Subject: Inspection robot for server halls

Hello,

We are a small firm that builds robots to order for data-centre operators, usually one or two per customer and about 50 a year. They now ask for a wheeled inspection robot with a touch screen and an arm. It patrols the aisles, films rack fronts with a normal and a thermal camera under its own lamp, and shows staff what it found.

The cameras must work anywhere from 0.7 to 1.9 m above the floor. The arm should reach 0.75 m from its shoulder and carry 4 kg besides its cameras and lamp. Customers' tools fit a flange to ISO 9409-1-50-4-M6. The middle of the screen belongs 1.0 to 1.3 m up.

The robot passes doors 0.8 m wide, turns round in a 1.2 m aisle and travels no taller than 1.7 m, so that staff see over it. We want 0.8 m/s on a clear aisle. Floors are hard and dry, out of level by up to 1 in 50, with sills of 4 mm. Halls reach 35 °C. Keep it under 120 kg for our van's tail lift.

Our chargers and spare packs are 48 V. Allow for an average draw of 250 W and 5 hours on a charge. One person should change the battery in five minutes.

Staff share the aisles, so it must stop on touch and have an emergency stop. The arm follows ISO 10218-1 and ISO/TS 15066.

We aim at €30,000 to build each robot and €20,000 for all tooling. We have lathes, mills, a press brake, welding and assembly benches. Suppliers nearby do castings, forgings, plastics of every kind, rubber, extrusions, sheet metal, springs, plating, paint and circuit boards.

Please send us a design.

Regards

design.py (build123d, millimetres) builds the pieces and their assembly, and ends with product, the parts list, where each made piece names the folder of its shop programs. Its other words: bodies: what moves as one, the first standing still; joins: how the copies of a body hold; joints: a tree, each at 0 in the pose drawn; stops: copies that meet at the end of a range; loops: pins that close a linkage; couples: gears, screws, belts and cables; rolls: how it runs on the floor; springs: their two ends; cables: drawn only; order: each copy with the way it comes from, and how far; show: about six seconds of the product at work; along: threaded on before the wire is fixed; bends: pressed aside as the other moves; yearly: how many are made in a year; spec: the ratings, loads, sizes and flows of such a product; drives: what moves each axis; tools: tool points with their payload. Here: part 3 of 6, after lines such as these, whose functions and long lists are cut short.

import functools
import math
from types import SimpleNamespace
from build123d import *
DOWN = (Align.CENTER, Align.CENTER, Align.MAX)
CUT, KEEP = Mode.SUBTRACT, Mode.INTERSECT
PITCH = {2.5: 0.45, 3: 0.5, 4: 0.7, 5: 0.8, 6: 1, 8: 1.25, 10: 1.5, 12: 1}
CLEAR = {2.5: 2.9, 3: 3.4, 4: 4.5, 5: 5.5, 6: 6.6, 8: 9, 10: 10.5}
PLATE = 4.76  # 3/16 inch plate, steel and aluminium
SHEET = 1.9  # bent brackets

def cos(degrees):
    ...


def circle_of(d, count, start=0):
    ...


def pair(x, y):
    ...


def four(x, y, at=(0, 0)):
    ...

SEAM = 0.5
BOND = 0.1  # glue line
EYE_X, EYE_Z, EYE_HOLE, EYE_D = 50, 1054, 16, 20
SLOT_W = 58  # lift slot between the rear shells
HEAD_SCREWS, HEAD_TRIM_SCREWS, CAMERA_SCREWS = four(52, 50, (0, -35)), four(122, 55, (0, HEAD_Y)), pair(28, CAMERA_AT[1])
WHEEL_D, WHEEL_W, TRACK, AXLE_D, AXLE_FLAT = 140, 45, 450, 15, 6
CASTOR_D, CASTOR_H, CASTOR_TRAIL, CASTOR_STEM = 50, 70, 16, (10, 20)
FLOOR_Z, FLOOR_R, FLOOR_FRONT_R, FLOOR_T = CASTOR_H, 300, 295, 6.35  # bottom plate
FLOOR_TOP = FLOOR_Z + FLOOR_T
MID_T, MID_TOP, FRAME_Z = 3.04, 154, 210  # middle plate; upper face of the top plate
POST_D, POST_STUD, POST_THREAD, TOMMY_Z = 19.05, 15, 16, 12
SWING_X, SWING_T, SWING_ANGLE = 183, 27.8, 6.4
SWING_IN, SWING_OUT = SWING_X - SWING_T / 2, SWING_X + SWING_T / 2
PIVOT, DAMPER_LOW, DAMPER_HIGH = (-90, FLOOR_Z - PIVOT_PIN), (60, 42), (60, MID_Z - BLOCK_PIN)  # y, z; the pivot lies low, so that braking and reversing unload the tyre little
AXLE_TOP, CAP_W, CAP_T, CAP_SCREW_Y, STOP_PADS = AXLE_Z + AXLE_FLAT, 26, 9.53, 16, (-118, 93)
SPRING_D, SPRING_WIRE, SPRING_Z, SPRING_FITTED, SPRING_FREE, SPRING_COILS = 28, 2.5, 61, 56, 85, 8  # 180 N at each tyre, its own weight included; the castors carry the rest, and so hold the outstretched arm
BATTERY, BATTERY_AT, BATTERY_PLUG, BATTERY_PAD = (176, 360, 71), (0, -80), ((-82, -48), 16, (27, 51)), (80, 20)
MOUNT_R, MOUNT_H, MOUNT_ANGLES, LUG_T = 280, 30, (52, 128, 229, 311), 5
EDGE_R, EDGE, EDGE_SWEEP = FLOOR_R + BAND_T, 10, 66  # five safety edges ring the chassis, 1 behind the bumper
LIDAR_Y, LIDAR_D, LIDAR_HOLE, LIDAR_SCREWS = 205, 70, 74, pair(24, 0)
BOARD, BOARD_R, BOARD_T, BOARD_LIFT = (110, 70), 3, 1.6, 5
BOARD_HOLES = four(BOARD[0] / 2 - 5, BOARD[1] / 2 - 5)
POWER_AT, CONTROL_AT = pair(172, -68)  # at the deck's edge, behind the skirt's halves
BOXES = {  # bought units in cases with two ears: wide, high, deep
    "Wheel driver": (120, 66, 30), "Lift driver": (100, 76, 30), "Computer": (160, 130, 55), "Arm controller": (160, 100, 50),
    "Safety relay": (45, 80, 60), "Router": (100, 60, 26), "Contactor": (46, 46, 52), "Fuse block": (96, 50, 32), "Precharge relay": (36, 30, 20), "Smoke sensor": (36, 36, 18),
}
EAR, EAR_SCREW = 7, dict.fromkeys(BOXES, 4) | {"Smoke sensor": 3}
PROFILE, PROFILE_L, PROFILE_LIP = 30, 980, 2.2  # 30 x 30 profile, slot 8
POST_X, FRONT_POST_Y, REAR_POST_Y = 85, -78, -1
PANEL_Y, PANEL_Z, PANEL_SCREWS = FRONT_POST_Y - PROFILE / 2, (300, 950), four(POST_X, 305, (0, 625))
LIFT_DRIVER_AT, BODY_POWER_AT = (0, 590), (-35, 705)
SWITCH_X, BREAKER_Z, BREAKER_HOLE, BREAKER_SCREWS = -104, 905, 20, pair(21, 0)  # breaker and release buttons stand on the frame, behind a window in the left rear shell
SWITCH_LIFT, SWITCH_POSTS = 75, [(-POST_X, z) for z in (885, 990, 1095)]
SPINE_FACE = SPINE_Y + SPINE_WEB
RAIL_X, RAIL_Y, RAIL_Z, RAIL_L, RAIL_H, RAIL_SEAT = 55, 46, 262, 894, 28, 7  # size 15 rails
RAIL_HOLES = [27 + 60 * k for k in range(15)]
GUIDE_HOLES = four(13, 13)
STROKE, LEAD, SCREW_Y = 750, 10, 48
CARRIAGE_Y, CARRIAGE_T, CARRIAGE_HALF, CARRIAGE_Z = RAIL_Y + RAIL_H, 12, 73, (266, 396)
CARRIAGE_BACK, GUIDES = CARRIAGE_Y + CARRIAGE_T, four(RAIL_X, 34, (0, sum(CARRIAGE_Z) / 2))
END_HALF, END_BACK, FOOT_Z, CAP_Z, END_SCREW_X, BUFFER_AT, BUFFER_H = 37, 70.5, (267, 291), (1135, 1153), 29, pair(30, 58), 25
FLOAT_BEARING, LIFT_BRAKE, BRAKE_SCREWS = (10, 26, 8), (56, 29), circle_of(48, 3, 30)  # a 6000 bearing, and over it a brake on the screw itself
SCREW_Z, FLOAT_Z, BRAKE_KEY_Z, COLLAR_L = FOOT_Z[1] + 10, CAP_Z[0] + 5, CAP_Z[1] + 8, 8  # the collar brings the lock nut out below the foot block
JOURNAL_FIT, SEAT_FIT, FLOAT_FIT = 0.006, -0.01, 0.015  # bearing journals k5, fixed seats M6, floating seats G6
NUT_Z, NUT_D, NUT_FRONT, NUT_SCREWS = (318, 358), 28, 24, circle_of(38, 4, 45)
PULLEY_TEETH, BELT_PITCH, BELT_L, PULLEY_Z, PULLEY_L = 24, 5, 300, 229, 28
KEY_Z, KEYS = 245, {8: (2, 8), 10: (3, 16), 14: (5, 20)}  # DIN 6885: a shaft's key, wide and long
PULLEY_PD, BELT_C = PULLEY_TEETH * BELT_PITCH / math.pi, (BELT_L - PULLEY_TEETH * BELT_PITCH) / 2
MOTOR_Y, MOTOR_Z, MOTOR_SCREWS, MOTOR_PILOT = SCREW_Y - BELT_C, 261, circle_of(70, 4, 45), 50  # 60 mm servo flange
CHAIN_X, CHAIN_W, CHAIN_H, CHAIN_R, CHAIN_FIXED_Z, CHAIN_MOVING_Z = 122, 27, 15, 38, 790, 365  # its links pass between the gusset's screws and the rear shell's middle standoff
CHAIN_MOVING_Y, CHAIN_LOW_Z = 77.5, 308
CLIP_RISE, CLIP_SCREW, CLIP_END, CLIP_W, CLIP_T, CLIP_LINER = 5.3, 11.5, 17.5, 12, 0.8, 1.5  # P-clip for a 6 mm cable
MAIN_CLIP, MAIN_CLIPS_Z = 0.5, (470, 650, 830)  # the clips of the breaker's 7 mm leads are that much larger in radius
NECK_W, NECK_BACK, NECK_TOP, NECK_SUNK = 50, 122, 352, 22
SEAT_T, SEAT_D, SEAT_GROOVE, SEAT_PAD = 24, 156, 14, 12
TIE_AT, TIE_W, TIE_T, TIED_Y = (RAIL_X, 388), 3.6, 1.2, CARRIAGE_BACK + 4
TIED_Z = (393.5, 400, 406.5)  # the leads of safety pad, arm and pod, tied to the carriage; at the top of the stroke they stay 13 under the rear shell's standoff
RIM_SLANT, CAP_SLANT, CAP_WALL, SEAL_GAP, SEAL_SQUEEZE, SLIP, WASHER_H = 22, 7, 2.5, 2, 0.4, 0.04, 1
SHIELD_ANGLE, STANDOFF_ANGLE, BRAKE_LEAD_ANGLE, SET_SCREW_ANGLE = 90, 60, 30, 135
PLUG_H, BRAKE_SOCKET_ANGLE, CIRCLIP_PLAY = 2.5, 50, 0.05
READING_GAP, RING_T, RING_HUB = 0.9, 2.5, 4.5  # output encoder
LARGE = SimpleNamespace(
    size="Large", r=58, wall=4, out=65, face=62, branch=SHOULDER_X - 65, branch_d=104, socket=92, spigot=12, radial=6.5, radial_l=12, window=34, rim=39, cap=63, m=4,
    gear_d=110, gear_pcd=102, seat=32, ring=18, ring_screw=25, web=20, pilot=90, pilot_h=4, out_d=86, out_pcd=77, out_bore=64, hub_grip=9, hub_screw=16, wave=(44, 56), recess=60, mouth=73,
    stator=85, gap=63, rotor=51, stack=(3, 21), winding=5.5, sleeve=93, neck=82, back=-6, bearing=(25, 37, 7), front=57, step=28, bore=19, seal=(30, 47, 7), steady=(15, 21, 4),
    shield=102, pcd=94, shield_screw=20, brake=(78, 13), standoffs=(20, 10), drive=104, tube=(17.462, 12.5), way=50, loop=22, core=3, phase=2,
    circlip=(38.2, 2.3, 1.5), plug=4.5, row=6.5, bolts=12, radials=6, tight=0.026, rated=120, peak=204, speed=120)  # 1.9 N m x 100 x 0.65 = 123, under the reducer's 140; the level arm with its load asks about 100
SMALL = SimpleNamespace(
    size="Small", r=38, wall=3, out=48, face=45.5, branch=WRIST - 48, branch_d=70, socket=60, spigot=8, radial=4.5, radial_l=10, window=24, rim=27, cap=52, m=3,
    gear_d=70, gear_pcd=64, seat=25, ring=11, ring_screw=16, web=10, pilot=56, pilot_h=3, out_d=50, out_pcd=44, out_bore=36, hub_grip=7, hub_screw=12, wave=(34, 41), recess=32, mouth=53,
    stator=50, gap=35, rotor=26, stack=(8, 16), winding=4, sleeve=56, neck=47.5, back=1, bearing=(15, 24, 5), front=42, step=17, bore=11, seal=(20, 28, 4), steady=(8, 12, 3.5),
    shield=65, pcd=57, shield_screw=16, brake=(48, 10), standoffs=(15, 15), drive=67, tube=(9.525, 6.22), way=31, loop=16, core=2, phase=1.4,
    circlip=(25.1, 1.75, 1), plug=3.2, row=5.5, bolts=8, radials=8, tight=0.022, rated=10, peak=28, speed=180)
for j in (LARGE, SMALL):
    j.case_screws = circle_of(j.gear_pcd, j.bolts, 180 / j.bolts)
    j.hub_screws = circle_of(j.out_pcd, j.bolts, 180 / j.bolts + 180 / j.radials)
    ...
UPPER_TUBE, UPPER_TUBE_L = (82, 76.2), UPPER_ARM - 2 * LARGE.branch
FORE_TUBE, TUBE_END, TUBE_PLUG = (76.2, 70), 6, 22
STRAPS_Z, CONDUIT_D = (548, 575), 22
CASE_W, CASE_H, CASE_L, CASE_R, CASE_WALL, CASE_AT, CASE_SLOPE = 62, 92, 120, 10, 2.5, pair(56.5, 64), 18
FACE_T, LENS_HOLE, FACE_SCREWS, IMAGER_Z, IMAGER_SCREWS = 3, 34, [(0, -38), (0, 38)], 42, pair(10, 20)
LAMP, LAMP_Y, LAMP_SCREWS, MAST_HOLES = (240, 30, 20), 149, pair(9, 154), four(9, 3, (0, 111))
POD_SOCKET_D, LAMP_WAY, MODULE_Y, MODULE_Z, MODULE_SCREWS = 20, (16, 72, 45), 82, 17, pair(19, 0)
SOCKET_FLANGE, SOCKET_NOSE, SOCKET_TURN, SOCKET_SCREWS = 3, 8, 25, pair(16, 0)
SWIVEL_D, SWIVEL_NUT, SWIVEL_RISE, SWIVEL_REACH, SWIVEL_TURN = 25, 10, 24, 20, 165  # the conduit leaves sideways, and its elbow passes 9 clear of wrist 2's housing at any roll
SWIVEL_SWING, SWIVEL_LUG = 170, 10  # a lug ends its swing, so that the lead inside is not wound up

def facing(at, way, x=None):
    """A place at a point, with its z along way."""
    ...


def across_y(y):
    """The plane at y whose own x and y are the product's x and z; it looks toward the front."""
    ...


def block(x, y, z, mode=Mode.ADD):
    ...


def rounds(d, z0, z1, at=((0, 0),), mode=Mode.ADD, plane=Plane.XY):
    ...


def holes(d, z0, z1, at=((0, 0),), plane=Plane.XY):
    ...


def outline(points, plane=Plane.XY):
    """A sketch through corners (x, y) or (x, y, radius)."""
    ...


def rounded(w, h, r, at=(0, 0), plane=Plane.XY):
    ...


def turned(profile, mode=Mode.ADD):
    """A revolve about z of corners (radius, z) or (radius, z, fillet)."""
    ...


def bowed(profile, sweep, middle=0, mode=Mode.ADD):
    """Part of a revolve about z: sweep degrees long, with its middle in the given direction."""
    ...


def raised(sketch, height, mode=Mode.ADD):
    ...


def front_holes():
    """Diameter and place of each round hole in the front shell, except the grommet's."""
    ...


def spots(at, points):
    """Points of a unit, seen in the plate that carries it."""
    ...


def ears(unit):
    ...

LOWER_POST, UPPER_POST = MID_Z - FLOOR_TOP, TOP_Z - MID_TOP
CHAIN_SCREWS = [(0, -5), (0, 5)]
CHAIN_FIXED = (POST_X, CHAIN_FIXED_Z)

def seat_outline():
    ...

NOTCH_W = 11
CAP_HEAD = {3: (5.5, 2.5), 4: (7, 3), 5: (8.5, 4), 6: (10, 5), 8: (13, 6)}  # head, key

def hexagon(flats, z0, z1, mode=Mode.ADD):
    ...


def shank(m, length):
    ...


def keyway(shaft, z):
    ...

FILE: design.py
def make_cable_grommet(wide, high, plate, lip=5):
    """Lines a hole in a plate whose face lies on z = 0."""
    with BuildPart() as grommet:
        for more, z0, z1, mode in ((0, -plate, 0, Mode.ADD), (lip, 0, 2, Mode.ADD), (lip, -plate - 2, -plate, Mode.ADD), (-5, -plate - 2, 2, CUT)):
            if wide == high:
                rounds(wide + more, z0, z1, mode=mode)
            else:
                raised(rounded(wide + more, high + more, high, plane=Plane.XY.offset(z0)), z1 - z0, mode)
        fillet([edge for face in grommet.faces().filter_by(Plane.XY) for edge in face.outer_wire().edges()], 0.8)
        faces = grommet.faces().filter_by(Plane.XY).sort_by(Axis.Z)
        fillet([edge for face in (faces[0], faces[-1]) for edge in face.inner_wires()[0].edges()], 0.4)
    return grommet.part


def make_clip_band(more=0):
    rise, end = CLIP_RISE + more, CLIP_END + more
    r, b = rise - CLIP_T / 2, CLIP_LINER + CLIP_T / 2  # to the middle of the band: the loop, the upper leg's bend
    upper = 1.5 * CLIP_T + 0.2
    fall = math.degrees(math.asin((rise - upper - b) / (r + b)))
    knee = (r + b) * cos(fall)
    with BuildPart() as band:
        with BuildLine(Plane.XZ) as path:
            Line((end, CLIP_T / 2), (0, CLIP_T / 2))
            CenterArc((0, rise), r, -90, -270 - fall)
            CenterArc((knee, upper + b), b, 180 - fall, 90 + fall)
            Line((knee, upper), (end, upper))
        with BuildSketch(Plane((end, 0, CLIP_T / 2), (0, 1, 0), (-1, 0, 0))):
            Rectangle(CLIP_W, CLIP_T)
        sweep(path=path.line)
        holes(5.3, -5, 5, [(CLIP_SCREW + more, 0)])
        fillet(band.edges().filter_by(Axis.Z).group_by(Axis.X)[-1], 0.4 * CLIP_W)
    return band.part


def make_clip_liner(more=0):
    with BuildPart() as liner:
        with BuildSketch(Plane.YZ) as channel:  # grips the band's edges
            with Locations((0, CLIP_LINER / 2)):
                Rectangle(CLIP_W + 2.4, 2 * CLIP_T + CLIP_LINER)
            with Locations((0, CLIP_T / 2)):
                Rectangle(CLIP_W + 0.1, CLIP_T + 0.1, mode=CUT)
            with Locations((0, -0.5)):
                Rectangle(CLIP_W - 4, 1.2, mode=CUT)
        extrude(amount=4)
        revolve(channel.sketch, Axis((0, 0, CLIP_RISE + more), (0, 1, 0)), 275)
        split(bisect_by=Plane.XY)
    return liner.part


def make_standoff(m, length):
    with BuildPart() as standoff:
        hexagon(CAP_HEAD[m][0], 0, length)
        rounds(m, -2 * m, 0)
        holes(m, length - min(2 * m + 1, length - 0.4), length)
    return standoff.part


def make_insert(m, length):
    with BuildPart() as insert:
        rounds(m + 1, -length, 0)
        holes(m, -length, 0)
    return insert.part


def make_shoulder_screw(length):
    with BuildPart() as screw:
        turned([*shank(8, 13), (4, -2.8), (3.1, -2.8), (3.1, 0), (4.99, 0), (4.99, length), (8, length), (8, length + 7), (0, length + 7)])
        hexagon(5, length + 2.8, length + 7, CUT)
    return screw.part


def make_dowel():
    with BuildPart() as dowel:
        rounds(6, 0, 12)
        chamfer(dowel.edges().filter_by(GeomType.CIRCLE), 0.4)
    return dowel.part


def make_slot_nut():
    half = [(3.9, 1.2), (3.9, 0), (6.75, 0), (6.75, -4), (4.35, -6.4)]
    with BuildPart() as nut:
        extrude(outline(half + [(-x, y) for x, y in half[::-1]], Plane.YZ.offset(-8)), 22, dir=(1, 0, 0))
        holes(5, -7, 2)
    return nut.part


def make_ring(bore, outside, z0, z1):
    with BuildPart() as plain:
        rounds(outside, z0, z1)
        holes(bore, z0, z1)
    return plain.part


def make_inner_ring(bore, outside, wide):
    return make_ring(bore, bore + 0.32 * (outside - bore), 0, wide)


def make_outer_ring(bore, outside, wide):
    return make_ring(bore + 0.32 * (outside - bore) + 0.5, outside, 0, wide)


def make_circlip(groove, wide, thick):
    with BuildPart() as circlip:
        bowed([(groove / 2 - wide, 0), (groove / 2, 0), (groove / 2, thick), (groove / 2 - wide, thick)], 335)
    return circlip.part


def make_cable_tie():
    """Through the carriage and round its three leads; its x and y are the product's y and z."""
    low, top, back = TIE_AT[1] + 1.3, TIED_Z[2] + 3, TIED_Y + 3.5
    inside = outline([(CARRIAGE_Y, low), (CARRIAGE_BACK, low), (back, TIED_Z[1] - 4, 3), (back, top, 3), (TIED_Y - 2, top, 3), (CARRIAGE_Y, CARRIAGE_Z[1] + 5)])
    with BuildPart() as tie:
        with BuildSketch() as strap:
            add(inside)
            offset(amount=TIE_T)
            with Locations((CARRIAGE_Y - 2, CARRIAGE_Z[1] + 3)):
                Rectangle(4, 5)
            add(inside, mode=CUT)
        raised(strap.sketch, TIE_W)
    return tie.part


def make_bush():
    with BuildPart() as bush:
        turned([(5.02, 1), (9, 1), (9, 0), (6, 0), (6, -10.2), (5.7, -11), (5.02, -11)])
    return bush.part


def make_stop_pad():
    with BuildPart() as pad:
        Cone(5.05, 6, 6, align=DOWN)
    return pad.part


def make_lift_buffer():
    with BuildPart() as buffer:
        rounds(15, 0, BUFFER_H)
        rounds(4, -10, 0)
    return buffer.part


def make_bumper_mount():
    with BuildPart() as mount:
        rounds(20, 0, MOUNT_H)
        holes(6, 0, 6)
        holes(6, MOUNT_H - 6, MOUNT_H)
    return mount.part


# ---------------------------------------------------------------- bought units


def make_castor_plate():
    with BuildPart() as plate:
        rounds(40, -6, 0)
        rounds(CASTOR_STEM[0], 0, CASTOR_STEM[1])
        chamfer(plate.faces().sort_by(Axis.Z)[-1].edges(), 1)
    return plate.part


CASTOR_AXLE = (-CASTOR_TRAIL, 0, CASTOR_D / 2 - CASTOR_H)


def make_castor_fork():
    x, _, z = CASTOR_AXLE
    with BuildPart() as fork:
        extrude(outline([(14, -10), (x + 6, z - 8, 5), (x - 9, z - 6, 5), (-20, -10)], Plane.XZ), 14.7, both=True)
        block((-50, 50), (-12.7, 12.7), (-CASTOR_H, -12), CUT)
        rounds(40, -10, -6.1)
        rounds(6, -16, 16, [(x, z)], plane=Plane.XZ)
    return fork.part


def make_castor_wheel():
    r = CASTOR_D / 2
    with BuildPart() as wheel:
        turned([(3.05, -12.5), (7, -12.5), (7, -10), (r, -10, 3), (r, 10, 3), (7, 10), (7, 12.5), (3.05, 12.5)])
    return wheel.part


AXLE_NUT = SWING_IN - TRACK / 2


def make_hub_motor_stator():
    """Axle, windings, brake and encoder; z points outboard, the axle's flat toward x."""
    with BuildPart() as stator:
        rounds(AXLE_D, AXLE_NUT + 0.4, 20)
        rounds(12, AXLE_NUT - 9, 0)
        block((AXLE_FLAT, AXLE_D), (-AXLE_D, AXLE_D), [SWING_X - TRACK / 2 + k * CAP_W / 2 for k in (-1, 1)], CUT)
        rounds(20, SWING_OUT - TRACK / 2, 0)
        rounds(98, -17, 17)
    return stator.part


def make_hub_motor_wheel():
    r, w = WHEEL_D / 2, WHEEL_W / 2
    with BuildPart() as wheel:
        turned([(0, w), (r, w, 7), (r, -w, 7), (10.05, -w), (10.05, -17.2), (50, -17.2), (50, 17.2), (7.55, 17.2), (7.55, 20.2), (0, 20.2)])
    return wheel.part


def damper_eye():
    rounds(20, -7.8, 7.8, plane=Plane.YZ)
    holes(10.06, -8, 8, plane=Plane.YZ)


def make_damper_body():
    seat = SPRING_Z + SPRING_FITTED - DAMPER_HIGH[1]
    with BuildPart() as body:
        turned([(0, -7), (6, -7), (6, seat + 3), (15, seat + 3), (15, seat), (10, seat), (10, seat - 36), (3.05, seat - 36), (3.05, seat + 6), (0, seat + 6)])
        damper_eye()
    return body.part


def make_damper_rod():
    seat = SPRING_Z - DAMPER_LOW[1]
    with BuildPart() as rod:
        turned([(0, 7), (6, 7), (6, seat - 3), (15, seat - 3), (15, seat), (10, seat), (10, seat + 2), (3, seat + 2), (3, seat + 43), (0, seat + 43)])
        damper_eye()
    return rod.part


def make_battery():
    (across, deep, levels), nose = BATTERY_PLUG, -BATTERY[1] / 2
    with BuildPart() as battery:
        raised(rounded(*BATTERY[:2], 6), BATTERY[2])
        chamfer(battery.faces().sort_by(Axis.Z)[-1].edges(), 2.5)
        extrude(rounded(90, 22, 8, (0, 54), across_y(nose)), -4, mode=CUT)
        extrude(rounded(90, 36, 8, (0, 47), across_y(nose + 4)), -20, mode=CUT)  # the fingers hook behind the grip's lip
        block(across, (nose - deep, nose), levels)  # the plug of the main leads
    return battery.part

def make_slab(w, h, t, r=2):
    with BuildPart() as slab:
        raised(rounded(w, h, r), t)
    return slab.part


def make_cased_unit(unit):
    w, h, t = BOXES[unit]
    with BuildPart() as case:
        raised(rounded(w, h, 4), t)
        raised(rounded(w + 2 * EAR + 10, h - 12, 3), 2)
        holes(CLEAR[EAR_SCREW[unit]], 0, 2, ears(unit))
        if w >= 100:
            with Locations((0, 0, t)), GridLocations(10, 0, w // 10 - 2, 1):  # cooling fins
                Box(6, h, 10, mode=CUT)
    return case.part


def make_lidar():
    with BuildPart() as lidar:
        turned([(0, 0), (LIDAR_D / 2, 0), (LIDAR_D / 2, 24), (LIDAR_D / 2 - 3, 25), (LIDAR_D / 2 - 4, 41, 3), (0, 41)])
        holes(3, 0, 7, LIDAR_SCREWS)
    return lidar.part


def make_barrel(d, deep, head=0, high=0):
    """A round sensor or button: its body lies behind z = 0, its head or nose before it."""
    with BuildPart() as barrel:
        turned([(0, -deep), (d / 2, -deep), *([(d / 2, 0), (head / 2, 0)] if head else []), ((head or d) / 2, high - 0.6), ((head or d) / 2 - 0.6, high), (0, high)])
    return barrel.part


def make_sensor_nut():
    with BuildPart() as nut:
        hexagon(17, 0, 4)
        holes(12, 0, 4)
    return nut.part


def make_safety_edge():
    half = EDGE / 2
    with BuildPart() as edge:
        bowed([(EDGE_R, -half), (EDGE_R + EDGE, -half, 4.5), (EDGE_R + EDGE, half, 4.5), (EDGE_R, half)], EDGE_SWEEP)
    return edge.part


def make_safety_pad():
    with BuildPart() as pad:
        raised(seat_outline(), -SEAT_PAD)
        chamfer(pad.faces().sort_by(Axis.Z)[0].edges(), 2)
    return pad.part


def make_rail():
    half = [(7.5, 0), (7.5, 5), (5.5, 7), (5.5, 9), (7.5, 11), (7.5, 15)]
    with BuildPart() as rail:
        extrude(outline(half + [(-x, y) for x, y in half[::-1]], Plane.YZ), RAIL_L, dir=(1, 0, 0))
        holes(CLEAR[4], 0, 15, [(x, 0) for x in RAIL_HOLES])
        holes(7.5, 9.7, 15, [(x, 0) for x in RAIL_HOLES])
    return rail.part


def make_guide_block():
    half = [(7.55, 0), (7.55, 5.05), (5.55, 7.05), (5.55, 8.95), (7.55, 10.95), (7.55, 15.05)]
    with BuildPart() as guide:
        block((-19.7, 19.7), (-17, 17), (4.3, RAIL_H))
        block((-30.7, 30.7), (-16.5, 16.5), (4.3, RAIL_H - 4))
        extrude(outline(half + [(-x, y) for x, y in half[::-1]], Plane.YZ), 31, both=True, mode=CUT)
        holes(4, RAIL_H - 5, RAIL_H, GUIDE_HOLES)
    return guide.part


SCREW_L, SCREW_TAIL, SUPPORT_L = FLOAT_Z - SCREW_Z, SCREW_Z - PULLEY_Z, 27
SCREW_NECK = SCREW_TAIL - PULLEY_L


def make_ball_screw():
    journal, hub = (FLOAT_BEARING[0] + JOURNAL_FIT) / 2, BRAKE_KEY_Z - SCREW_Z - 5
    with BuildPart() as screw:
        turned([(0, -SCREW_TAIL), (5, -SCREW_TAIL), (5, -SCREW_NECK), (6, -SCREW_NECK), (6, 0), (8, 0), (8, SCREW_L - 2), (6.5, SCREW_L), (journal, SCREW_L), (journal, hub), (4, hub), (4, hub + 12), (0, hub + 12)])
        keyway(10, KEY_Z - SCREW_Z)
        keyway(8, BRAKE_KEY_Z - SCREW_Z)
    return screw.part


def make_lift_brake():
    d, high = LIFT_BRAKE
    with BuildPart() as brake:
        rounds(d, 0, high)
        holes(15, 0, high)
        holes(41, 3.9, 8.1)
        holes(3.2, 0, high, BRAKE_SCREWS)
    return brake.part


def make_lift_brake_disc():
    with BuildPart() as disc:
        rounds(14, 3, 13)
        rounds(40, 4, 8)
        holes(8, 3, 13)
        block((-5, 0), (-1, 1), (3, 13), CUT)
    return disc.part


def make_ball_nut():
    with BuildPart() as nut:
        rounds(48, 0, 10)
        block((-24, 24), (-20, 20), (0, 10), KEEP)
        rounds(NUT_D - 0.02, -47, 0)
        holes(16, -47, 10)
        holes(CLEAR[5], 0, 10, NUT_SCREWS)
    return nut.part


def make_bearing_unit(square, flange, pilot, long, screws):
    with BuildPart() as housing:
        raised(rounded(square, square, 6), flange)
        rounds(pilot - 0.02, flange - long, 0)
        holes(20.1, -long, flange)
        holes(CLEAR[4], 0, flange, screws)
        holes(8, flange - 4, flange, screws)
    return housing.part


def make_lock_nut():
    with BuildPart() as nut:
        raised(rounded(19, 19, 3), -8)
        holes(12, -8, 0)
    return nut.part


def make_lift_motor():
    with BuildPart() as motor:
        raised(rounded(60, 60, 4), 10)
        raised(rounded(60, 60, 12), 128)
        rounds(MOTOR_PILOT, -3, 0)
        holes(14.1, -3, 70)
        holes(31, 15, 60)
        holes(CLEAR[5], 0, 10, MOTOR_SCREWS)
        holes(11, 10, 128, MOTOR_SCREWS)
    return motor.part


def make_lift_motor_shaft():
    with BuildPart() as shaft:
        rounds(14, -30, 69.9)
        rounds(30, 15.1, 59.9)
        keyway(14, KEY_Z - MOTOR_Z)
    return shaft.part


BELT_LAND, BELT_BACK, PULLEY_HUB = 0.57, 1.17, 28


def make_pulley(bore):
    r, key = PULLEY_PD / 2 - BELT_LAND, KEYS[bore][0]
    with BuildPart() as pulley:
        rounds(2 * r, 9.5, 26.5)
        with Locations((0, 0, 18)), PolarLocations(r, PULLEY_TEETH):
            Box(4.3, 3.1, 17, mode=CUT)
        for z in (8, 26.5):
            rounds(PULLEY_PD + 5, z, z + 1.5)
        rounds(PULLEY_HUB, 0, 8)
        holes(bore, 0, PULLEY_L)
        block((-bore / 2 - 0.46 * key, 0), (-key / 2, key / 2), (0, PULLEY_L), CUT)
        holes(4, 0, PULLEY_HUB, [(0, 4)], Plane.YZ)
    return pulley.part


def make_set_screw(m, length):
    with BuildPart() as screw:
        turned([*shank(m, length), (m / 2, 0), (0, 0)])
        hexagon(m / 2, -0.6 * m, 0, CUT)
    return screw.part


def make_belt():
    with BuildPart() as belt:
        for d, mode in ((PULLEY_PD + 2 * BELT_BACK, Mode.ADD), (PULLEY_PD - 2 * BELT_LAND, CUT)):
            raised(rounded(d, BELT_C + d, d), 15, mode)
    return belt.part


CHAIN_Y = [CHAIN_MOVING_Y - 2 * CHAIN_R, CHAIN_MOVING_Y]  # its fixed and its moving leg


def make_chain_anchor():
    """The drag chain's fixed end link on its bracket."""
    middle, low = CHAIN_X - CHAIN_FIXED[0], CHAIN_Y[0] - CHAIN_H / 2 - SPINE_FACE
    with BuildPart() as anchor:
        block((-6, middle), (-11, 11), (0, 3.4))
        block((middle - CHAIN_W / 2, middle + CHAIN_W / 2), (-11, 11), (low, 3.4))
        block((middle - 10, middle + 10), (-11, 11), (low + 2.5, low + CHAIN_H - 2.5), CUT)
        holes(CLEAR[4], 0, 4, CHAIN_SCREWS)
    return anchor.part


def make_chain_driver():
    """The drag chain's moving end link on its bracket."""
    x, z = CHAIN_Y[1] - CARRIAGE_Y - CARRIAGE_T / 2, CHAIN_X - CARRIAGE_HALF
    with BuildPart() as driver:
        block((x - CHAIN_H / 2, x + CHAIN_H / 2), (-11, 11), (0, z + CHAIN_W / 2))
        block((x - 5, x + 5), (-11, 11), (z - 10, z + 10), CUT)
        holes(CLEAR[4], 0, 4, CHAIN_SCREWS)
        holes(8, 4, 2 * z, CHAIN_SCREWS)
    return driver.part


BRUSH_Z, BRUSH_PARTED = (315, 1200), 380


def make_slot_brush():
    """Its bristles reach the middle of the lift's slot, and are drawn parted round the neck."""
    with BuildPart() as brush:
        block((SLOT_W / 2 + 1, SLOT_W / 2 + 11), (-1.5, 1.5), BRUSH_Z)
        block((SEAM, SLOT_W / 2 + 1), (-0.5, 0.5), BRUSH_Z)
        block((0, NECK_W / 2), (-1, 1), (BRUSH_Z[0], BRUSH_PARTED), CUT)
    return brush.part


def make_breaker():
    with BuildPart() as breaker:
        block((-26, 26), (-12, 12), (-42, 0))
        rounds(19, 0, 4)
        extrude(outline([(-7, 4), (7, 4), (7, 7), (-7, 4.5)], Plane.XZ), 5, both=True)  # a flat rocker, which the shell slides over
        holes(4, -8, 0, BREAKER_SCREWS)
    return breaker.part


def make_fan():
    with BuildPart() as fan:
        raised(rounded(60, 60, 4), 15)
        holes(57, 0, 15)
        rounds(26, 0, 14)
        with Locations((0, 0, 7.5)), PolarLocations(20, 7):
            Box(18, 1, 14, rotation=(40, 0, 0))
        holes(CLEAR[4], 0, 15, four(25, 25))
    return fan.part


def make_stop_button():
    with BuildPart() as body:
        turned([(0, -44), (10.5, -44), (10.5, -13), (11, -13), (11, 0), (14.75, 0), (14.75, 4), (6.05, 4), (6.05, -6), (0, -6)])
    return body.part


def make_stop_mushroom():
    with BuildPart() as head:
        turned([(0, -2), (6, -2), (6, 8), (19, 8), (19, 20, 6), (4, 22), (0, 22)])
    return head.part


def make_head_camera():
    with BuildPart() as camera:
        turned([(0, 0), (41, 0), (41, 34, 4), (33, 38), (20, 51, 24), (0, 51)])
        holes(3, 0, 7, pair(CAMERA_SCREWS[1][0], 0))
    return camera.part


def make_reducer_case(j):
    """Flexspline, the crossed roller bearing's outer ring, and the rear cover with its seat for the shaft seal."""
    low, seal = j.seat - j.pilot_h, j.seal[1] / 2
    floor = low + j.seal[2]
    with BuildPart() as case:
        turned([(seal, low + 0.4), (seal + 0.4, low), (j.pilot / 2 - 0.5, low), (j.pilot / 2 - 0.01, low + 0.5), (j.pilot / 2 - 0.01, j.seat), (j.gear_d / 2, j.seat), (j.gear_d / 2, j.seat + j.ring), (j.out_d / 2 + 0.1, j.seat + j.ring), (j.out_d / 2 + 0.1, j.seat + 1),
                (j.out_bore / 2 - 0.1, j.seat + 1), (j.out_bore / 2 - 0.1, j.wave[1]), (j.out_bore / 2 - 0.6, j.wave[1]), (j.out_bore / 2 - 0.6, j.seat),
                (seal + 2, j.seat), (seal + 2, floor + 1), (seal - 1.5, floor + 1), (seal - 1.5, floor), (seal, floor)])
        holes(CLEAR[j.m], j.seat, j.out, j.case_screws)
    return case.part


def make_shaft_seal(j):
    """Its lip points to the grease and is drawn free, so that it reaches into the shaft."""
    shaft, outside, wide = j.seal[0] / 2, j.seal[1] / 2, j.seal[2]
    with BuildPart() as seal:
        turned([(shaft + 0.6, 0), (outside, 0), (outside, wide), (outside - 1.2, wide), (outside - 1.2, 1.2), (shaft + 1.8, 1.2), (shaft + 1.4, 0.9 * wide), (shaft + 0.4, 0.9 * wide), (shaft - 0.2, 0.7 * wide)])
    return seal.part


def make_reducer_output(j):
    """Circular spline and the bearing's inner ring."""
    with BuildPart() as output:
        rounds(j.out_d, j.seat + 1.2, j.face)
        holes(j.out_bore, j.seat, j.face)
        holes(j.m, j.face - 2 * j.m, j.face, j.hub_screws)
    return output.part


def make_wave_generator(j):
    with BuildPart() as wave:
        rounds(j.out_bore - 1.4, *j.wave)
        rounds(j.bearing[1] - 1, j.wave[1], j.front - 0.4)
        holes(j.step, j.wave[0], j.front)
    return wave.part


def make_stator(j):
    (a, b), r, bore = j.stack, j.stator / 2, j.gap / 2
    with BuildPart() as stator:
        turned([(bore, a), (bore + 1.3, a), (bore + 1.3, a - j.winding), (r - 2.2, a - j.winding), (r - 2.2, a), (r, a), (r, b), (r - 2.2, b), (r - 2.2, b + j.winding), (bore + 1.3, b + j.winding), (bore + 1.3, b), (bore, b)])
    return stator.part


def make_rotor(j):
    return make_ring(j.rotor, j.gap - 1.2, j.stack[0] - 2, j.stack[1] + 2)


def make_brake(j):
    with BuildPart() as brake:
        rounds(j.brake[0], j.shield_z - j.brake[1], j.shield_z)
        with Locations((0, 0, j.shield_z)), PolarLocations(j.pcd / 2 - 2, 3, SHIELD_ANGLE):
            Box(2 * j.m + 5, 3 * j.m, 3, align=DOWN)
        holes(j.bearing[0] + 7.4, j.drive_z, j.shield_z)
        holes(j.brake[0] - 9.6, j.shield_z - 4.1, j.shield_z - 1.9)
        holes(CLEAR[j.m], j.drive_z, j.shield_z, circle_of(j.pcd, 3, SHIELD_ANGLE))
    return brake.part


def make_brake_disc(j):
    with BuildPart() as disc:
        rounds(j.bearing[0] + 7, j.shield_z - j.brake[1], j.shield_z - 1)
        rounds(j.brake[0] - 10, j.shield_z - 4, j.shield_z - 2)
        rounds(j.step, j.shield_z - 1, j.rear)  # the pressed hub holds the rear bearing's inner ring against the shaft's shoulder
        holes(j.bearing[0] - 1, j.drive_z, j.rear)
        holes(j.bearing[0] + 0.2, j.rear - 0.6, j.rear)
    return disc.part


def make_motor_encoder(j):
    return make_ring(j.bearing[0] - 1, j.bearing[0] + 10, j.tail, j.tail + 3)


def encoder_screw(j):
    """The mouth of the set screw's thread in the output encoder's hub."""
    return Rot(0, 0, SET_SCREW_ANGLE) * facing((j.steady[0] / 2 + 4, 0, j.tube_z + RING_HUB / 2), (1, 0, 0))


def make_output_encoder(j):
    """Its sleeve passes through the drive board and stops on the steady bearing's inner ring."""
    bore = j.steady[0]
    with BuildPart() as encoder:
        rounds(bore + 8, j.tube_z, j.tube_z + RING_HUB)
        rounds(bore + 13, j.tube_z + RING_HUB, j.tube_z + RING_HUB + RING_T)
        rounds(bore + 1.6, j.tube_z, j.tail)
        holes(bore, j.tube_z, j.tail)
        holes(3, -5, 0, plane=Plane(encoder_screw(j)))
    return encoder.part


def make_joint_drive(j):
    """All its sockets face the cap, and are drawn with their plugs in. The bus has three slim plugs, which pass the cable tube one after another."""
    low = j.drive_z - BOARD_T
    with BuildPart() as drive:
        rounds(j.drive, low, j.drive_z)
        for turn, root, wide in ((0, j.leads[1] - 2.5, NOTCH_W), (BRAKE_LEAD_ANGLE, j.way - 3, 7)):  # the leads come round through two notches
            raised(rounded(20, wide, 2, (root + 10, 0), Plane.XY.offset(low).rotated((0, 0, turn))), BOARD_T, CUT)
        for more, z in ((0.8, j.socket_z), (0, j.plug_z)):
            rounds(j.plug + more, z, low, four(j.loop, j.row))  # the bus in and out: a pin for 48 V, a sleeve for its return
            for size, at in (((2.8, 5), pair(j.loop, 0)), ((9, 2.8), [j.motor_socket]), ((5, 2.8), [j.brake_socket])):  # keyed: CAN with the unswitched 24 V, motor, brake
                with Locations(*((x, y, low) for x, y in at)):
                    Box(size[0] + more, size[1] + more, low - z, align=DOWN)
        with Locations((0, 0, low)), PolarLocations(j.pcd / 2 - 5, 2, 120, 240):  # power stage and controller
            Box(12, j.pcd / 3, 3, align=DOWN)
        holes(j.steady[0] + 3.5, low, j.drive_z)
        holes(3.2, low, j.drive_z, circle_of(j.pcd, 3, STANDOFF_ANGLE))
    return drive.part


def make_face_seal(j):
    """Its lip is drawn free, and so reaches into the hub that it presses on."""
    inside, outside, base = j.gear_d / 2 + 0.5, j.r - 0.2, j.end + 0.8
    with BuildPart() as seal:
        turned([(inside, j.end), (outside, j.end), (outside, base), (inside + 1.2, base), (outside, j.face - 0.1), (outside - 0.5, j.face + SEAL_SQUEEZE), (inside, base)])
    return seal.part


def make_wave_washer(j):
    return make_ring(0.83 * j.bearing[1], j.bearing[1] - 0.4, 0, WASHER_H)


def make_strap(d):
    """Round an arm tube and the conduit, which lies toward x."""
    with BuildPart() as strap:
        for more, mode in ((3, Mode.ADD), (0, CUT)):
            rounds(d + more, -4, 4, mode=mode)
            rounds(CONDUIT_D + 1 + more, -4, 4, [((d + CONDUIT_D) / 2 + 2, 0)], mode)
    return strap.part


def make_imager(lens):
    with BuildPart() as imager:
        raised(rounded(29, 29, 2), 42)
        rounds(lens, 42, CASE_L - IMAGER_Z + 1)
        holes(lens - 6, CASE_L - IMAGER_Z - 1, CASE_L)
        holes(3, -5, 0, IMAGER_SCREWS, across_y(-14.5))
    return imager.part


def make_pod_module():
    with BuildPart() as module:
        raised(rounded(46, 24, 2), 3)
        raised(rounded(30, 24, 1), 12)
        holes(3.2, 0, 3, MODULE_SCREWS)
    return module.part


def make_pod_socket():
    with BuildPart() as socket:
        rounds(POD_SOCKET_D - SEAM, -8, 0)
        rounds(SWIVEL_D, 0, SOCKET_FLANGE)
        raised(rounded(2 * SOCKET_SCREWS[1][0] + 8, 8, 8), SOCKET_FLANGE)
        rounds(POD_SOCKET_D, 0, SOCKET_FLANGE + SOCKET_NOSE)
        holes(CLEAR[3], 0, SOCKET_FLANGE, SOCKET_SCREWS)
    return socket.part


def swivel_lug(sweep, play=0, mode=Mode.ADD):
    low, high = SWIVEL_NUT + 6, SWIVEL_NUT + 8 + play
    bowed([(4.5 - play, low), (7.5 + play, low), (7.5 + play, high), (4.5 - play, high)], sweep, mode=mode)


def make_pod_plug():
    with BuildPart() as plug:
        rounds(SWIVEL_D, 0, SWIVEL_NUT)
        rounds(16, SWIVEL_NUT, SWIVEL_NUT + 6)
        swivel_lug(SWIVEL_LUG)
        holes(POD_SOCKET_D, 0, SOCKET_NOSE + 1)
    return plug.part


def make_pod_elbow():
    with BuildPart() as elbow:
        with BuildLine(Plane.XZ) as path:
            FilletPolyline((0, SWIVEL_NUT + BOND), (0, SWIVEL_RISE), (SWIVEL_REACH, SWIVEL_RISE), radius=SWIVEL_D / 2 + 1)
        with BuildSketch(Plane.XY.offset(SWIVEL_NUT + BOND)):
            Circle(SWIVEL_D / 2)
        sweep(path=path.line)
        holes(16.1, SWIVEL_NUT, SWIVEL_NUT + 6.1)
        swivel_lug(2 * SWIVEL_SWING + SWIVEL_LUG, 0.2, CUT)
    return elbow.part


def make_lamp():
    with BuildPart() as lamp:
        raised(rounded(*LAMP[:2], 1), LAMP[2])
        block((8 - LAMP[0] / 2, LAMP[0] / 2 - 8), (-11, 11), (LAMP[2] - 1, LAMP[2]), CUT)
        holes(3, 0, 7, spots((0, -LAMP_Y), LAMP_SCREWS))
    return lamp.part


# ---------------------------------------------------------------- list of pieces

PIECES = {}
WHITE, BLUE, GREY = "#f2f0f4 paint", "#8db4ea paint", "#8d8b96 paint"
ALUMINIUM, STEEL = "aluminium 6061-T6", "mild steel S235"


def thread(m, mouths, deep, male=False, start=0, pitch=None):
    mouths = [at if isinstance(at, Location) else Pos(*at) for at in mouths]
    return [{"male": male, "d": m, "pitch": pitch or PITCH[m], "from": tuple((at * Pos(0, 0, -start)).position), "to": tuple((at * Pos(0, 0, -deep)).position)} for at in mouths]


def on(at, points, z=0, flip=False):
    """Places at points of a plane, looking along its z or against it."""
    at = at.location if isinstance(at, Plane) else at
    return [at * Pos(x, y, z) * Rot(180 * flip, 0, 0) for x, y in points]


def made(material, finish, *names):
    PIECES.update({name: {"folder": name.lower().replace(" ", "_"), "material": material, "finish": finish} for name in names})


def bought(name, sold_as, material, finish, grams, threads=(), **more):
    PIECES[name] = {"bought": sold_as, "material": material, "finish": finish, "grams": grams, **({"threads": threads} if threads else {}), **more}


HERE, MIDDLE = Location(), [(0, 0)]
made("ABS", WHITE, "Skirt left", "Skirt right", "Lid", "Front shell", "Rear shell left", "Rear shell right")
made("ABS", BLUE, "Bumper", "Foot trim")
made("PC", "clear", "Dome")
made("PA12", WHITE, "Battery door", "Apron", "Lid vent", "Hatch", "Antenna cover", "Grommet", "Screen housing", "Head", "Pod housing", "Pod face")
made("PA12", BLUE, "Head trim", "Large cap", "Small cap")
made("PA12", "white plastic", "Bumper lug", "Hatch frame", "Shell boss left", "Shell boss right", "Upper shell boss", "Stop boss", "Belt guard")
made("PA12", "black plastic", "Sensor holder")
made(STEEL, "black paint", "Switch plate", "Bottom plate", "Bumper band", "Bumper beam", "Middle plate", "Top plate", "Screw guard")
made(STEEL, "zinc steel", "Axle cap", "Battery angle", "Gusset", "Motor bracket")
made("free-cutting steel 11SMnPb30", "zinc steel", "Lower post", "Upper post", "Beam spacer")
made("spring steel", "blackened steel", "Wheel spring")
made("brass C260", "nickel", "Charging contact")
made("FR4", "green", "Power module", "Chassis controller")
made("aluminium 6063-T6", "aluminium", "Upright", "Lift backbone")
made(ALUMINIUM, "aluminium", "Pivot block", "Damper block", "Screen backing", "Swing arm", "Crown", "Equipment panel", "Lower bearer", "Upper bearer", "Foot block", "Top block", "Nut block", "Carriage", "Neck", "Arm seat")
made(ALUMINIUM, "aluminium", "Arm base", "Upper arm tube", "Forearm tube", "Tube end", "Tool flange", *(f"{size} {piece}" for size in ("Large", "Small") for piece in ("hub", "end shield", "cable tube")))
made(ALUMINIUM, WHITE, "Pod plate")
made("aluminium A356", GREY, "Large housing", "Small housing", "Forearm knee")
made("steel C45", "blackened steel", "Large rotor shaft", "Small rotor shaft")
PIECES["Upper post"]["threads"] = thread(8, [HERE], POST_STUD, True, 2.5)
PIECES["Lower post"]["threads"] = thread(8, [(0, 0, LOWER_POST)], POST_THREAD)

CASTOR = f"heavy-duty swivel castor with 50 mm polyurethane wheel on ball bearings, 70 high, trail {CASTOR_TRAIL}, stem M10 x 20, for 100 kg"
bought("Castor plate", CASTOR, "zinc steel", "zinc steel", 70, thread(CASTOR_STEM[0], [(0, 0, CASTOR_STEM[1])], CASTOR_STEM[1], True))
bought("Castor fork", CASTOR, "zinc steel", "zinc steel", 93)
bought("Castor wheel", CASTOR, "polyurethane", "grey", 60)
HUB_MOTOR = "hub servo motor 140 x 45, 48 V 150 W, 8.5 N m, with polyurethane tyre, sealed bearings, 1024-line encoder and spring brake"
bought("Hub motor stator", HUB_MOTOR, "steel", "steel", 1500, thread(12, [(0, 0, AXLE_NUT + 0.4)], 9.4, True))
bought("Hub motor wheel", HUB_MOTOR, "aluminium", "dark grey plastic", 1300)
DAMPER = "coil-over oil damper, sold without its coil, eyes 10 at 94, stroke 36"
bought("Damper body", DAMPER, "aluminium", "black paint", 55)
bought("Damper rod", DAMPER, "steel", "chrome", 45)
for length in (16, 50):
    bought(f"Shoulder screw 10x{length}", f"shoulder screw 10 x {length}, M8, ISO 7379, 12.9", "alloy steel 12.9", "blackened steel", round(14 + 0.62 * length), thread(8, [HERE], 13, True, 2.8))
bought("Bush", "flanged composite bush 10 x 12 x 12, flange 18", "mild steel strip with sintered bronze and PTFE lining", "tin-plated steel", 4.2)
bought("Bumper mount", f"rubber buffer mount 20 x {MOUNT_H} M6, two tapped holes", "rubber", "black rubber", 22, thread(6, [Rot(180, 0, 0), (0, 0, MOUNT_H)], 6))
bought("Lift buffer", "rubber stop buffer 15 x 25, stud M4 x 10", "rubber", "black rubber", 8, thread(4, [HERE], 10, True))
bought("Battery", "lithium-ion battery pack 48 V 30 Ah, 60 A (90 A for 10 s), with protection board, fuse, thermistor, two-pole plug and a 10 A charging port that is dead off the charger", "aluminium", "dark blue paint", 9000)
bought("Battery pad", "self-adhesive foam pad 80 x 20 x 5", "foam", "black", 1)  # drawn squeezed by 28%; it meets the battery only over the last 20 of its way in
bought("Thumb screw", "knurled thumb screw M4 x 8, with collar, head 16 x 9.5", "steel", "zinc steel", 8, thread(4, [HERE], 8, True))
bought("Slot brush", "self-adhesive strip brush, nylon bristles 30 long, cut to 885", "PA6", "black plastic", 50, flexible=True)
bought("Cord grip", "rubber cord grip sleeve 15 x 7, 20 long", "rubber", "black rubber", 4)  # the arm's foot squeezes it in the seat's groove
for name, d, grams in (("Clip", 6, (4.4, 0.7)), ("Main clip", 7, (4.7, 0.8))):
    clip = f"P-clip {d} mm, band 12 wide, rubber-lined steel, M5"
    bought(f"{name} band", clip, "zinc steel", "zinc steel", grams[0])
    bought(f"{name} liner", clip, "rubber", "black rubber", grams[1], flexible=True)
bought("Cable tie", "cable tie 3.6 x 140, nylon, 180 N", "PA6", "black plastic", 0.4, flexible=True)
for name, sold_as, grams in (("Lead", "a 14 mm hole, 14 x 9, 6.4 mm panel", 1.5), ("Deck", "a 40 mm hole, 40 x 35, 3 mm panel", 4.5), ("Crown", "a 40 mm hole, 40 x 35, 5 mm panel", 5), ("Riser", "a 50 mm hole, 50 x 45, 5 mm panel", 6), ("Panel", "a slot 120 x 24, 5 mm panel", 11)):
    bought(f"{name} grommet", f"rubber grommet for {sold_as}", "rubber", "black rubber", grams, flexible=True)
for wide, long in KEYS.values():
    bought(f"Key {wide}x{long}", f"parallel key DIN6885 A {wide} x {wide} x {long}, steel C45", "steel C45", "bright steel", round(0.0075 * wide * wide * long, 1))
for unit, sold_as, finish, grams in (
        ("Wheel driver", "dual hub motor servo driver 48 V, 2 x 15 A, CAN, safe torque off, brake outputs with release input", "black paint", 380), ("Lift driver", "servo driver 48 V 20 A, CAN, two-channel safe stop, safe speed and torque limits, logic supply input, two brake outputs with release input, limit inputs", "black paint", 300),
        ("Computer", "fanless industrial computer 48 V 45 W", "dark grey paint", 1500), ("Arm controller", "six-axis motion controller 48 V 10 W with two-channel protective stop and reduced-speed inputs, safe speed, force and space limits (ISO 10218-1, PL d), fused 30 A bus output, brake chopper, logic supply input, 24 V 2 A brake supply and six release inputs", "aluminium", 900),
        ("Safety relay", "configurable two-channel safety relay 24 V 3 W, with inputs for six safety edges, two lidars and wheel speed, six pairs of safe outputs and 24 V status outputs", "yellow plastic", 250), ("Router", "Wi-Fi router and Ethernet switch module 48 V 6 W, with one 15 W PoE port (IEEE 802.3af)", "dark grey paint", 200),
        ("Contactor", "DC contactor 48 V 100 A with mirror contact, coil 48 V 3 W", "black plastic", 190), ("Precharge relay", "precharge relay module 48 V 3 A with a 22 ohm resistor", "black plastic", 35),
        ("Fuse block", "covered fuse block 58 V 100 A with two feeds and a return bar; fuses 30, 20, 30, 10, 5 and 5 A", "black plastic", 170), ("Smoke sensor", "optical smoke sensor module 5 V 0.1 W, open collector", "white plastic", 25)):
    bought(unit, sold_as, "ABS" if "plastic" in finish else "aluminium", finish, grams)
bought("Lidar", "scanning lidar sensor 70 x 41, 12 V 3 W, 25 m, with two zone outputs and switchable zone sets", "PC", "black plastic", 190, thread(3, on(HERE, LIDAR_SCREWS, flip=True), 7))
bought("Rim sensor", "infrared drop sensor M12 x 1, 5 V 0.1 W, open collector", "brass", "nickel", 18, thread(12, [(0, 0, 18)], 32, True))
bought("Limit sensor", "inductive proximity sensor M12 x 1, short body, 24 V 0.2 W, 4 mm", "brass", "nickel", 18, thread(12, [(0, 0, 3)], 21, True))  # 1.6 on aluminium; set to 1
bought("Sensor nut", "thin lock nut M12 x 1", "brass", "nickel", 4, thread(12, [(0, 0, 4)], 4))
bought("Safety edge", "self-adhesive safety edge sensor 10 x 10, 350 long, trips at 1.5 mm and 25 N, with end resistor, 24 V 10 mA", "rubber EPDM", "black rubber", 35)
bought("Safety pad", "self-adhesive safety bumper sensor 12 thick (ISO 13856-3), cut to outline, trips at 2 mm and 30 N, gives 6 more, with end resistor, 24 V 10 mA", "rubber EPDM", "black rubber", 90)
bought("Range sensor", "ultrasonic range sensor 22, with bonding flange, 5 V 0.1 W", "ABS", "black plastic", 12)
bought("Presence sensor", "time-of-flight sensor 12, 8 x 8 zones over 60 degrees, 3.5 m, with bonding flange, 5 V 0.3 W", "ABS", "black plastic", 6)
bought("Dock sensor", "infrared docking sensor module 5 V 0.1 W", "ABS", "black plastic", 5)
for name, kind in (("Ledge button", "piezo"), ("Release button", "momentary")):
    bought(name, f"sealed {kind} push button 12, with bonding flange, 24 V 0.2 A", "stainless steel", "dark grey paint", 9)
bought("Antenna", "UHF RFID reader module with strip antenna 12 V 3 W", "ABS", "grey plastic", 120)
bought("Display", "touch display module 10.1 inch (panel 235 x 143) with cover glass 257 x 149, 12 V 8 W", "glass", "#14102a plastic", 520)
bought("Head camera", "panoramic dome camera with recorder 12 V 4 W", "ABS", "white plastic", 220, thread(3, on(HERE, pair(CAMERA_SCREWS[1][0], 0), flip=True), 7))
bought("Speaker", "boxed loudspeaker 66 x 22, 8 ohm, 2 W", "ABS", "grey plastic", 18)
bought("Fan", "case fan 60 square, 12 V 2 W", "PBT", "black plastic", 35)
bought("Breaker", "main switch and circuit breaker 80 V DC 63 A, with flat rocker and covered terminals", "PBT", "black plastic", 70, thread(4, BREAKER_SCREWS, 8))
STOP_BUTTON = "emergency stop button 22 mm, low 38 mm head, twist release, 2 NC"
bought("Stop button", STOP_BUTTON, "PA6", "red plastic", 35, thread(22, [HERE], 13, True, 0.5, 1.5))
bought("Stop mushroom", STOP_BUTTON, "PA6", "#e0183c plastic", 14)
bought("Stop nut", "panel ring nut M22 x 1.5", "PA6", "grey plastic", 4, thread(22, [HERE], 6, pitch=1.5))
bought("Slot nut", "T-slot nut for profile, slot 8, M5, steel", "mild steel", "zinc steel", 14, thread(5, [(0, 0, 1.2)], 7.6))
RAIL = f"profile rail 15, {RAIL_L} long, with two standard carriages, 11.4 kN"
bought("Rail", RAIL, "bearing steel", "ground steel", 1296)
bought("Guide block", RAIL, "bearing steel", "ground steel", 180, thread(4, on(HERE, GUIDE_HOLES, RAIL_H), 5))
BALL_SCREW = f"ball screw and nut 16 x 10, thread {SCREW_L} long, 10.8 kN"
bought("Ball screw", BALL_SCREW, "bearing steel", "bright steel", 1290, thread(16, [(0, 0, SCREW_L - 2)], SCREW_L - 2, True, pitch=LEAD) + thread(12, [HERE], SCREW_NECK, True, SUPPORT_L + 3))
bought("Ball nut", BALL_SCREW, "bearing steel", "grey steel", 241, thread(16, [(0, 0, 10)], 57, pitch=LEAD))
SUPPORT = "fixed bearing unit FK12 with paired angular contact bearings"
bought("Support housing", SUPPORT, "steel", "blackened steel", 200)
bought("Support sleeve", SUPPORT, "bearing steel", "bright steel", 40)
bought("Support collar", "ground spacer collar 12 x 19 x 8", "steel", "bright steel", 11)
SCREW_BRAKE = "spring-applied brake 1 N m, 24 V 9 W, bore 8 with keyway, with steel friction flange"  # carriage, arm and load turn the screw back with 0.5 N m
bought("Lift brake", SCREW_BRAKE, "steel", "blackened steel", 300)
bought("Lift brake disc", SCREW_BRAKE, "steel", "grey steel", 35)
PIECES.update({f"Screw bearing {half} ring": {"bought": "BEARING 6000"} for half in ("inner", "outer")})
bought("Lock nut", "square bearing lock nut M12 x 1", "steel", "blackened steel", 15, thread(12, [HERE], 8))
SERVO = "servo motor 60 mm, 48 V 200 W, 0.64 N m, 3000 rpm, with encoder and power-off brake"
bought("Lift motor", SERVO, "aluminium", "black paint", 1150)
bought("Lift motor shaft", SERVO, "steel", "bright steel", 250)
for name, bore in (("Screw pulley", 10), ("Motor pulley", 14)):
    bought(name, f"timing pulley HTD 5M, {PULLEY_TEETH} teeth, 15 mm belt, bore {bore} with keyway", "aluminium", "aluminium", 60, thread(4, [facing((PULLEY_HUB / 2, 0, 4), (1, 0, 0))], (PULLEY_HUB - bore) / 2))
bought("Belt", f"timing belt round-tooth 5 mm, 15 wide, endless, {BELT_L} long", "rubber", "black rubber", 16, flexible=True)
bought("Chain anchor", "drag chain 10 x 20 (15 x 27 outside), R38, 560 long, with its fixed end bracket", "PA6", "black plastic", 16)
bought("Chain driver", "moving end bracket of a drag chain 10 x 20, R38", "PA6", "black plastic", 14)
for j, gear, mean, motor, brake, amps, grams in ((LARGE, 25, 140, "85 x 18, bore 51, 48 V, 1.9 N m at 2000 rpm", 2, 25, (720, 540, 180, 375, 155, 300, 48, 75)), (SMALL, 14, 14, "50 x 8, bore 26, 48 V, 0.25 N m", 0.35, 10, (230, 160, 30, 75, 35, 90, 15, 35))):
    reducer = f"strain wave reducer, hat-type unit {gear} of the high-torque (SHG) grade with crossed roller bearing and rear cover, 100 to 1, for a mean load of up to {mean} N m"
    bought(f"{j.size} reducer case", reducer, "alloy steel", "grey steel", grams[0])
    bought(f"{j.size} reducer output", reducer, "bearing steel", "bright steel", grams[1], thread(j.m, on(HERE, j.hub_screws, j.face), 2 * j.m))
    bought(f"{j.size} wave generator", reducer, "bearing steel", "bright steel", grams[2])
    bought(f"{j.size} stator", f"frameless torque motor {motor}", "laminated silicon steel", "copper", grams[3])
    bought(f"{j.size} rotor", f"frameless torque motor {motor}", "steel ring with neodymium magnets", "nickel", grams[4])
    bought(f"{j.size} brake", f"slim spring-applied brake {brake} N m, 24 V", "steel", "blackened steel", grams[5])
    bought(f"{j.size} brake disc", f"slim spring-applied brake {brake} N m, 24 V", "steel", "grey steel", grams[6])
    bought(f"{j.size} joint drive", f"ring servo driver board {j.drive}, 48 V {amps} A, CANopen Safety with safe stop, two encoder readers, 24 V logic input and brake output, fused and switched bus outlet, with its plugs", "FR4", "green", grams[7])
    bought(f"{j.size} circlip", f"lugless bore circlip SB {j.bearing[1]} x {j.circlip[2]}, groove {j.circlip[0]} x {j.circlip[2] + 2 * CIRCLIP_PLAY:g}", "spring steel", "blackened steel", 2.8 if j is LARGE else 0.9, flexible=True)
    bought(f"{j.size} motor encoder", f"axial magnet ring, bore {j.bearing[0] - 1}, 64 poles", "steel", "black", j.bearing[0] // 3)
    bought(f"{j.size} output encoder", f"axial magnet ring on a set-screw hub, bore {j.steady[0]}, absolute track", "steel", "black", j.steady[0] + 4, thread(3, [encoder_screw(j)], 4))
    bought(f"{j.size} shaft seal", "radial shaft seal {} x {} x {}".format(*j.seal), "rubber NBR", "black rubber", 15 if j is LARGE else 2)
    bought(f"{j.size} face seal", f"axial lip seal {j.gear_d + 1} x {SEAL_GAP + SEAL_SQUEEZE}", "rubber NBR", "black rubber", 2)
    bought(f"{j.size} wave washer", f"wave spring washer for a bearing of {j.bearing[1]}, working height {WASHER_H}, {2 * j.bearing[0]} N", "spring steel", "blackened steel", j.bearing[0] / 25)
    for half in ("inner", "outer"):
        PIECES[f"{j.size} bearing {half} ring"] = {"bought": "BEARING 6805" if j is LARGE else "BEARING 6802"}
        bought(f"{j.size} steady {half} ring", "thin shielded ball bearing {} x {} x {}".format(*j.steady), "bearing steel", "bright steel", 1.8 if j is LARGE else 0.5)
bought("Ring set screw", "nylon-tipped set screw M3 x 4", "steel", "blackened steel", 0.15, thread(3, [HERE], 4, True))  # the soft tip spares the cable tube's thin wall; the ring carries no torque
bought("Upper arm strap", f"hook-and-loop conduit strap for a tube of {UPPER_TUBE[0]}", "fabric", "black", 5, flexible=True)
bought("Forearm strap", f"hook-and-loop conduit strap for a tube of {FORE_TUBE[0]}", "fabric", "black", 5, flexible=True)
IMAGER_THREADS = thread(3, on(across_y(-14.5), IMAGER_SCREWS), 5)
bought("Camera", "industrial Ethernet camera 29 x 29, 1080p, with lens, 12 V 3 W", "aluminium", "black paint", 170, IMAGER_THREADS)
bought("Thermal imager", "thermal Ethernet camera 384 x 288, with lens, 12 V 2 W", "aluminium", "black paint", 130, IMAGER_THREADS)
bought("Lamp", "LED bar lamp 240 x 30 with its own driver, 48 V 8 W", "aluminium", "black paint", 260, thread(3, on(HERE, spots((0, -LAMP_Y), LAMP_SCREWS), flip=True), 7))
bought("Pod socket", "keyed Ethernet panel socket M20 with two-screw flange and pigtail, 48 V 1 A", "PA6", "black plastic", 10, thread(POD_SOCKET_D, [(0, 0, SOCKET_FLANGE + SOCKET_NOSE)], SOCKET_NOSE, True, pitch=1.5))
SWIVEL = "Ethernet plug M20, 48 V 1 A, with a swivel elbow for 22 mm conduit that turns 340 degrees against its friction seal"
bought("Pod plug", SWIVEL, "PA6", "black plastic", 8, thread(POD_SOCKET_D, [Rot(180, 0, 0)], SOCKET_NOSE + 1, pitch=1.5))
bought("Pod elbow", SWIVEL, "PA6", "#8a84a0 plastic", 12)
bought("Tool socket", "keyed panel socket M8, three poles, 60 V 3 A", "brass", "nickel", 5, thread(8, [HERE], 5, True))
bought("PoE splitter", "PoE splitter module (IEEE 802.3af), 48 V in, 12 V 12 W out", "FR4", "green", 16)
bought("Pod switch", "three-port Ethernet switch module 12 V 1 W, which passes 12 V on at each port", "FR4", "green", 14)
bought("Climate tag", "self-adhesive wireless temperature and humidity tag", "ABS", "light grey plastic", 14)

PIECES.update({"Dowel": {"bought": "ISO2338 6x12"}, "Stop pad": {"bought": "FOOT 12x6"}, "Set screw": {"bought": "ISO4026 M4x8"}, "Insert M3": {"bought": "INSERT M3x6"}, "Insert M4": {"bought": "INSERT M4x8"}})
PIECES.update({f"Nut M{m}": {"bought": f"ISO7040 M{m}"} for m in (5, 8, 10)})
# Screws in metal threads go in with medium threadlocker.
STANDARDS = {"Hexagon": "ISO4017 M", "Cap": "ISO4762 M", "Button": "ISO7380 M", "Countersunk": "ISO10642 M", "Tapping": "TAPPING "}

# ---------------------------------------------------------------- places of the copies, in the order of assembly

PLACES, BODIES, JOINS, JOINTS, ORDER = {}, {"chassis": []}, [], [], []
COUPLES, DRIVES, STOPS, LOOPS, SPRINGS, WHEELS, BENDS = [], [], [], [], [], [], []
ABOVE, BELOW, AHEAD, BEHIND = (0, 0, 1), (0, 0, -1), (0, -1, 0), (0, 1, 0)


def z_of(at, sign=1):
    return tuple(round(sign * v, 6) + 0 for v in Plane(at).z_dir)


def point(at, *p):
    return tuple(round(v, 3) for v in (at * Pos(*p)).position)


def place(piece, at=HERE, body="chassis"):
    PLACES.setdefault(piece, []).append(at)
    BODIES.setdefault(body, []).append(f"{piece}-{len(PLACES[piece])}")
    return BODIES[body][-1]


def join(copies, other, how):
    JOINS.extend([copy, other, how] for copy in ([copies] if isinstance(copies, str) else copies))


def hinge(name, parent, body, at, axis, **more):
    JOINTS.append({"name": name, "type": "hinge", "on": parent, "moves": body, "at": tuple(at), "axis": axis, **more})


class Bench:
    """Steps of assembly: of the robot itself, or of a named group that is built aside."""

    def __init__(self, name=None, body="chassis"):
        self.name, self.body, self.steps = name, body, [] if name else ORDER

    def put(self, copies, way=None, travel=60, **more):
        self.steps.append({"put": copies, **({"from": way, "travel": travel} if way else {}), **more})
        return copies

    def fit(self, piece, at=HERE, way=None, travel=60, body=None, **more):
        return self.put([place(piece, at, body or self.body)], way, travel, **more)[0]

    def each(self, piece, places, travel=40, body=None):
        """Copies that each come in along their own z."""
        copies = [place(piece, at, body or self.body) for at in places]
        for way in dict.fromkeys(z_of(at) for at in places):
            self.put([copy for copy, at in zip(copies, places) if z_of(at) == way], way, travel)
        return copies

    def screws(self, head, m, length, places, body=None, sunk=0):
        name = f"{head} screw {'M' * (head != 'Tapping')}{m}x{length}"
        PIECES[name] = {"bought": f"{STANDARDS[head]}{m}x{length}"}
        return self.each(name, places, length + sunk + 2, body)

    def standoffs(self, m, length, places):
        name = f"Standoff M{m}x{length}"
        bought(name, f"brass spacer pillar M{m}, {length} long, with stud and tapped end", "brass", "brass", round(0.022 * m * m * length, 1),
               thread(m, [HERE], 2 * m, True) + thread(m, [(0, 0, length)], min(2 * m + 1, length - 0.4)))
        return self.each(name, places, 2 * m + 2)

    def take(self, group, way, travel=120):
        ORDER.append({"group": group.name, "steps": group.steps})
        self.put(["@" + group.name], way, travel)

    def unit(self, name, at):
        self.fit(name, at, z_of(at))
        self.screws("Button", EAR_SCREW[name], EAR_SCREW[name] + 2, on(at, ears(name), 2))

    def clip(self, screw, name="Clip", more=0):
        """A cable clip, which lies toward -x of its screw."""
        self.put([place(f"{name} {part}", screw * Pos(-CLIP_SCREW - more, 0), self.body) for part in ("band", "liner")], z_of(screw), 20)
        self.screws("Button", 5, 8, [screw * Pos(0, 0, 2 * CLIP_T + 0.2)])

    def by_way_of(self, *moves):
        """The last step takes these moves, from its place outward."""
        self.steps[-1] = {"put": self.steps[-1]["put"], "path": moves}

    def board(self, name, at):
        self.standoffs(3, BOARD_LIFT, on(at, BOARD_HOLES, -BOARD_LIFT))
        self.fit(name, at, z_of(at))
        self.screws("Button", 3, 5, on(at, BOARD_HOLES, BOARD_T))

    def bearing(self, name, at, way, travel, inner, outer=None):
        return self.put([place(f"{name} inner ring", at, inner), place(f"{name} outer ring", at, outer or self.body)], way, travel)


robot = Bench()
UNDER_FLOOR, ON_FLOOR, ON_MIDDLE, ON_TOP = Pos(0, 0, FLOOR_Z), Pos(0, 0, FLOOR_TOP), Pos(0, 0, MID_TOP), Pos(0, 0, FRAME_Z)
SIDES = {"left": -1, "right": 1}  # as seen from the front
CHASSIS_POWER, CONTROLLER = (Pos(*at, MID_TOP + BOARD_LIFT) * Rot(0, 0, 180) for at in (POWER_AT, CONTROL_AT))
PANEL_FRONT = across_y(PANEL_Y - PLATE).location
BODY_POWER = PANEL_FRONT * Pos(*BODY_POWER_AT, BOARD_LIFT)
BREAKER = facing((SWITCH_X, SPINE_FACE + SWITCH_LIFT, BREAKER_Z), BEHIND, ABOVE)
SWITCH_FACE = across_y(SPINE_FACE + SWITCH_LIFT + SHEET)
MAIN_CLIPS = [[facing((-POST_X - PROFILE / 2, y, z), (-1, 0, 0), AHEAD) for z in MAIN_CLIPS_Z] for y in (FRONT_POST_Y, REAR_POST_Y)]
EYES = [at for d, at in front_holes() if d == EYE_HOLE]
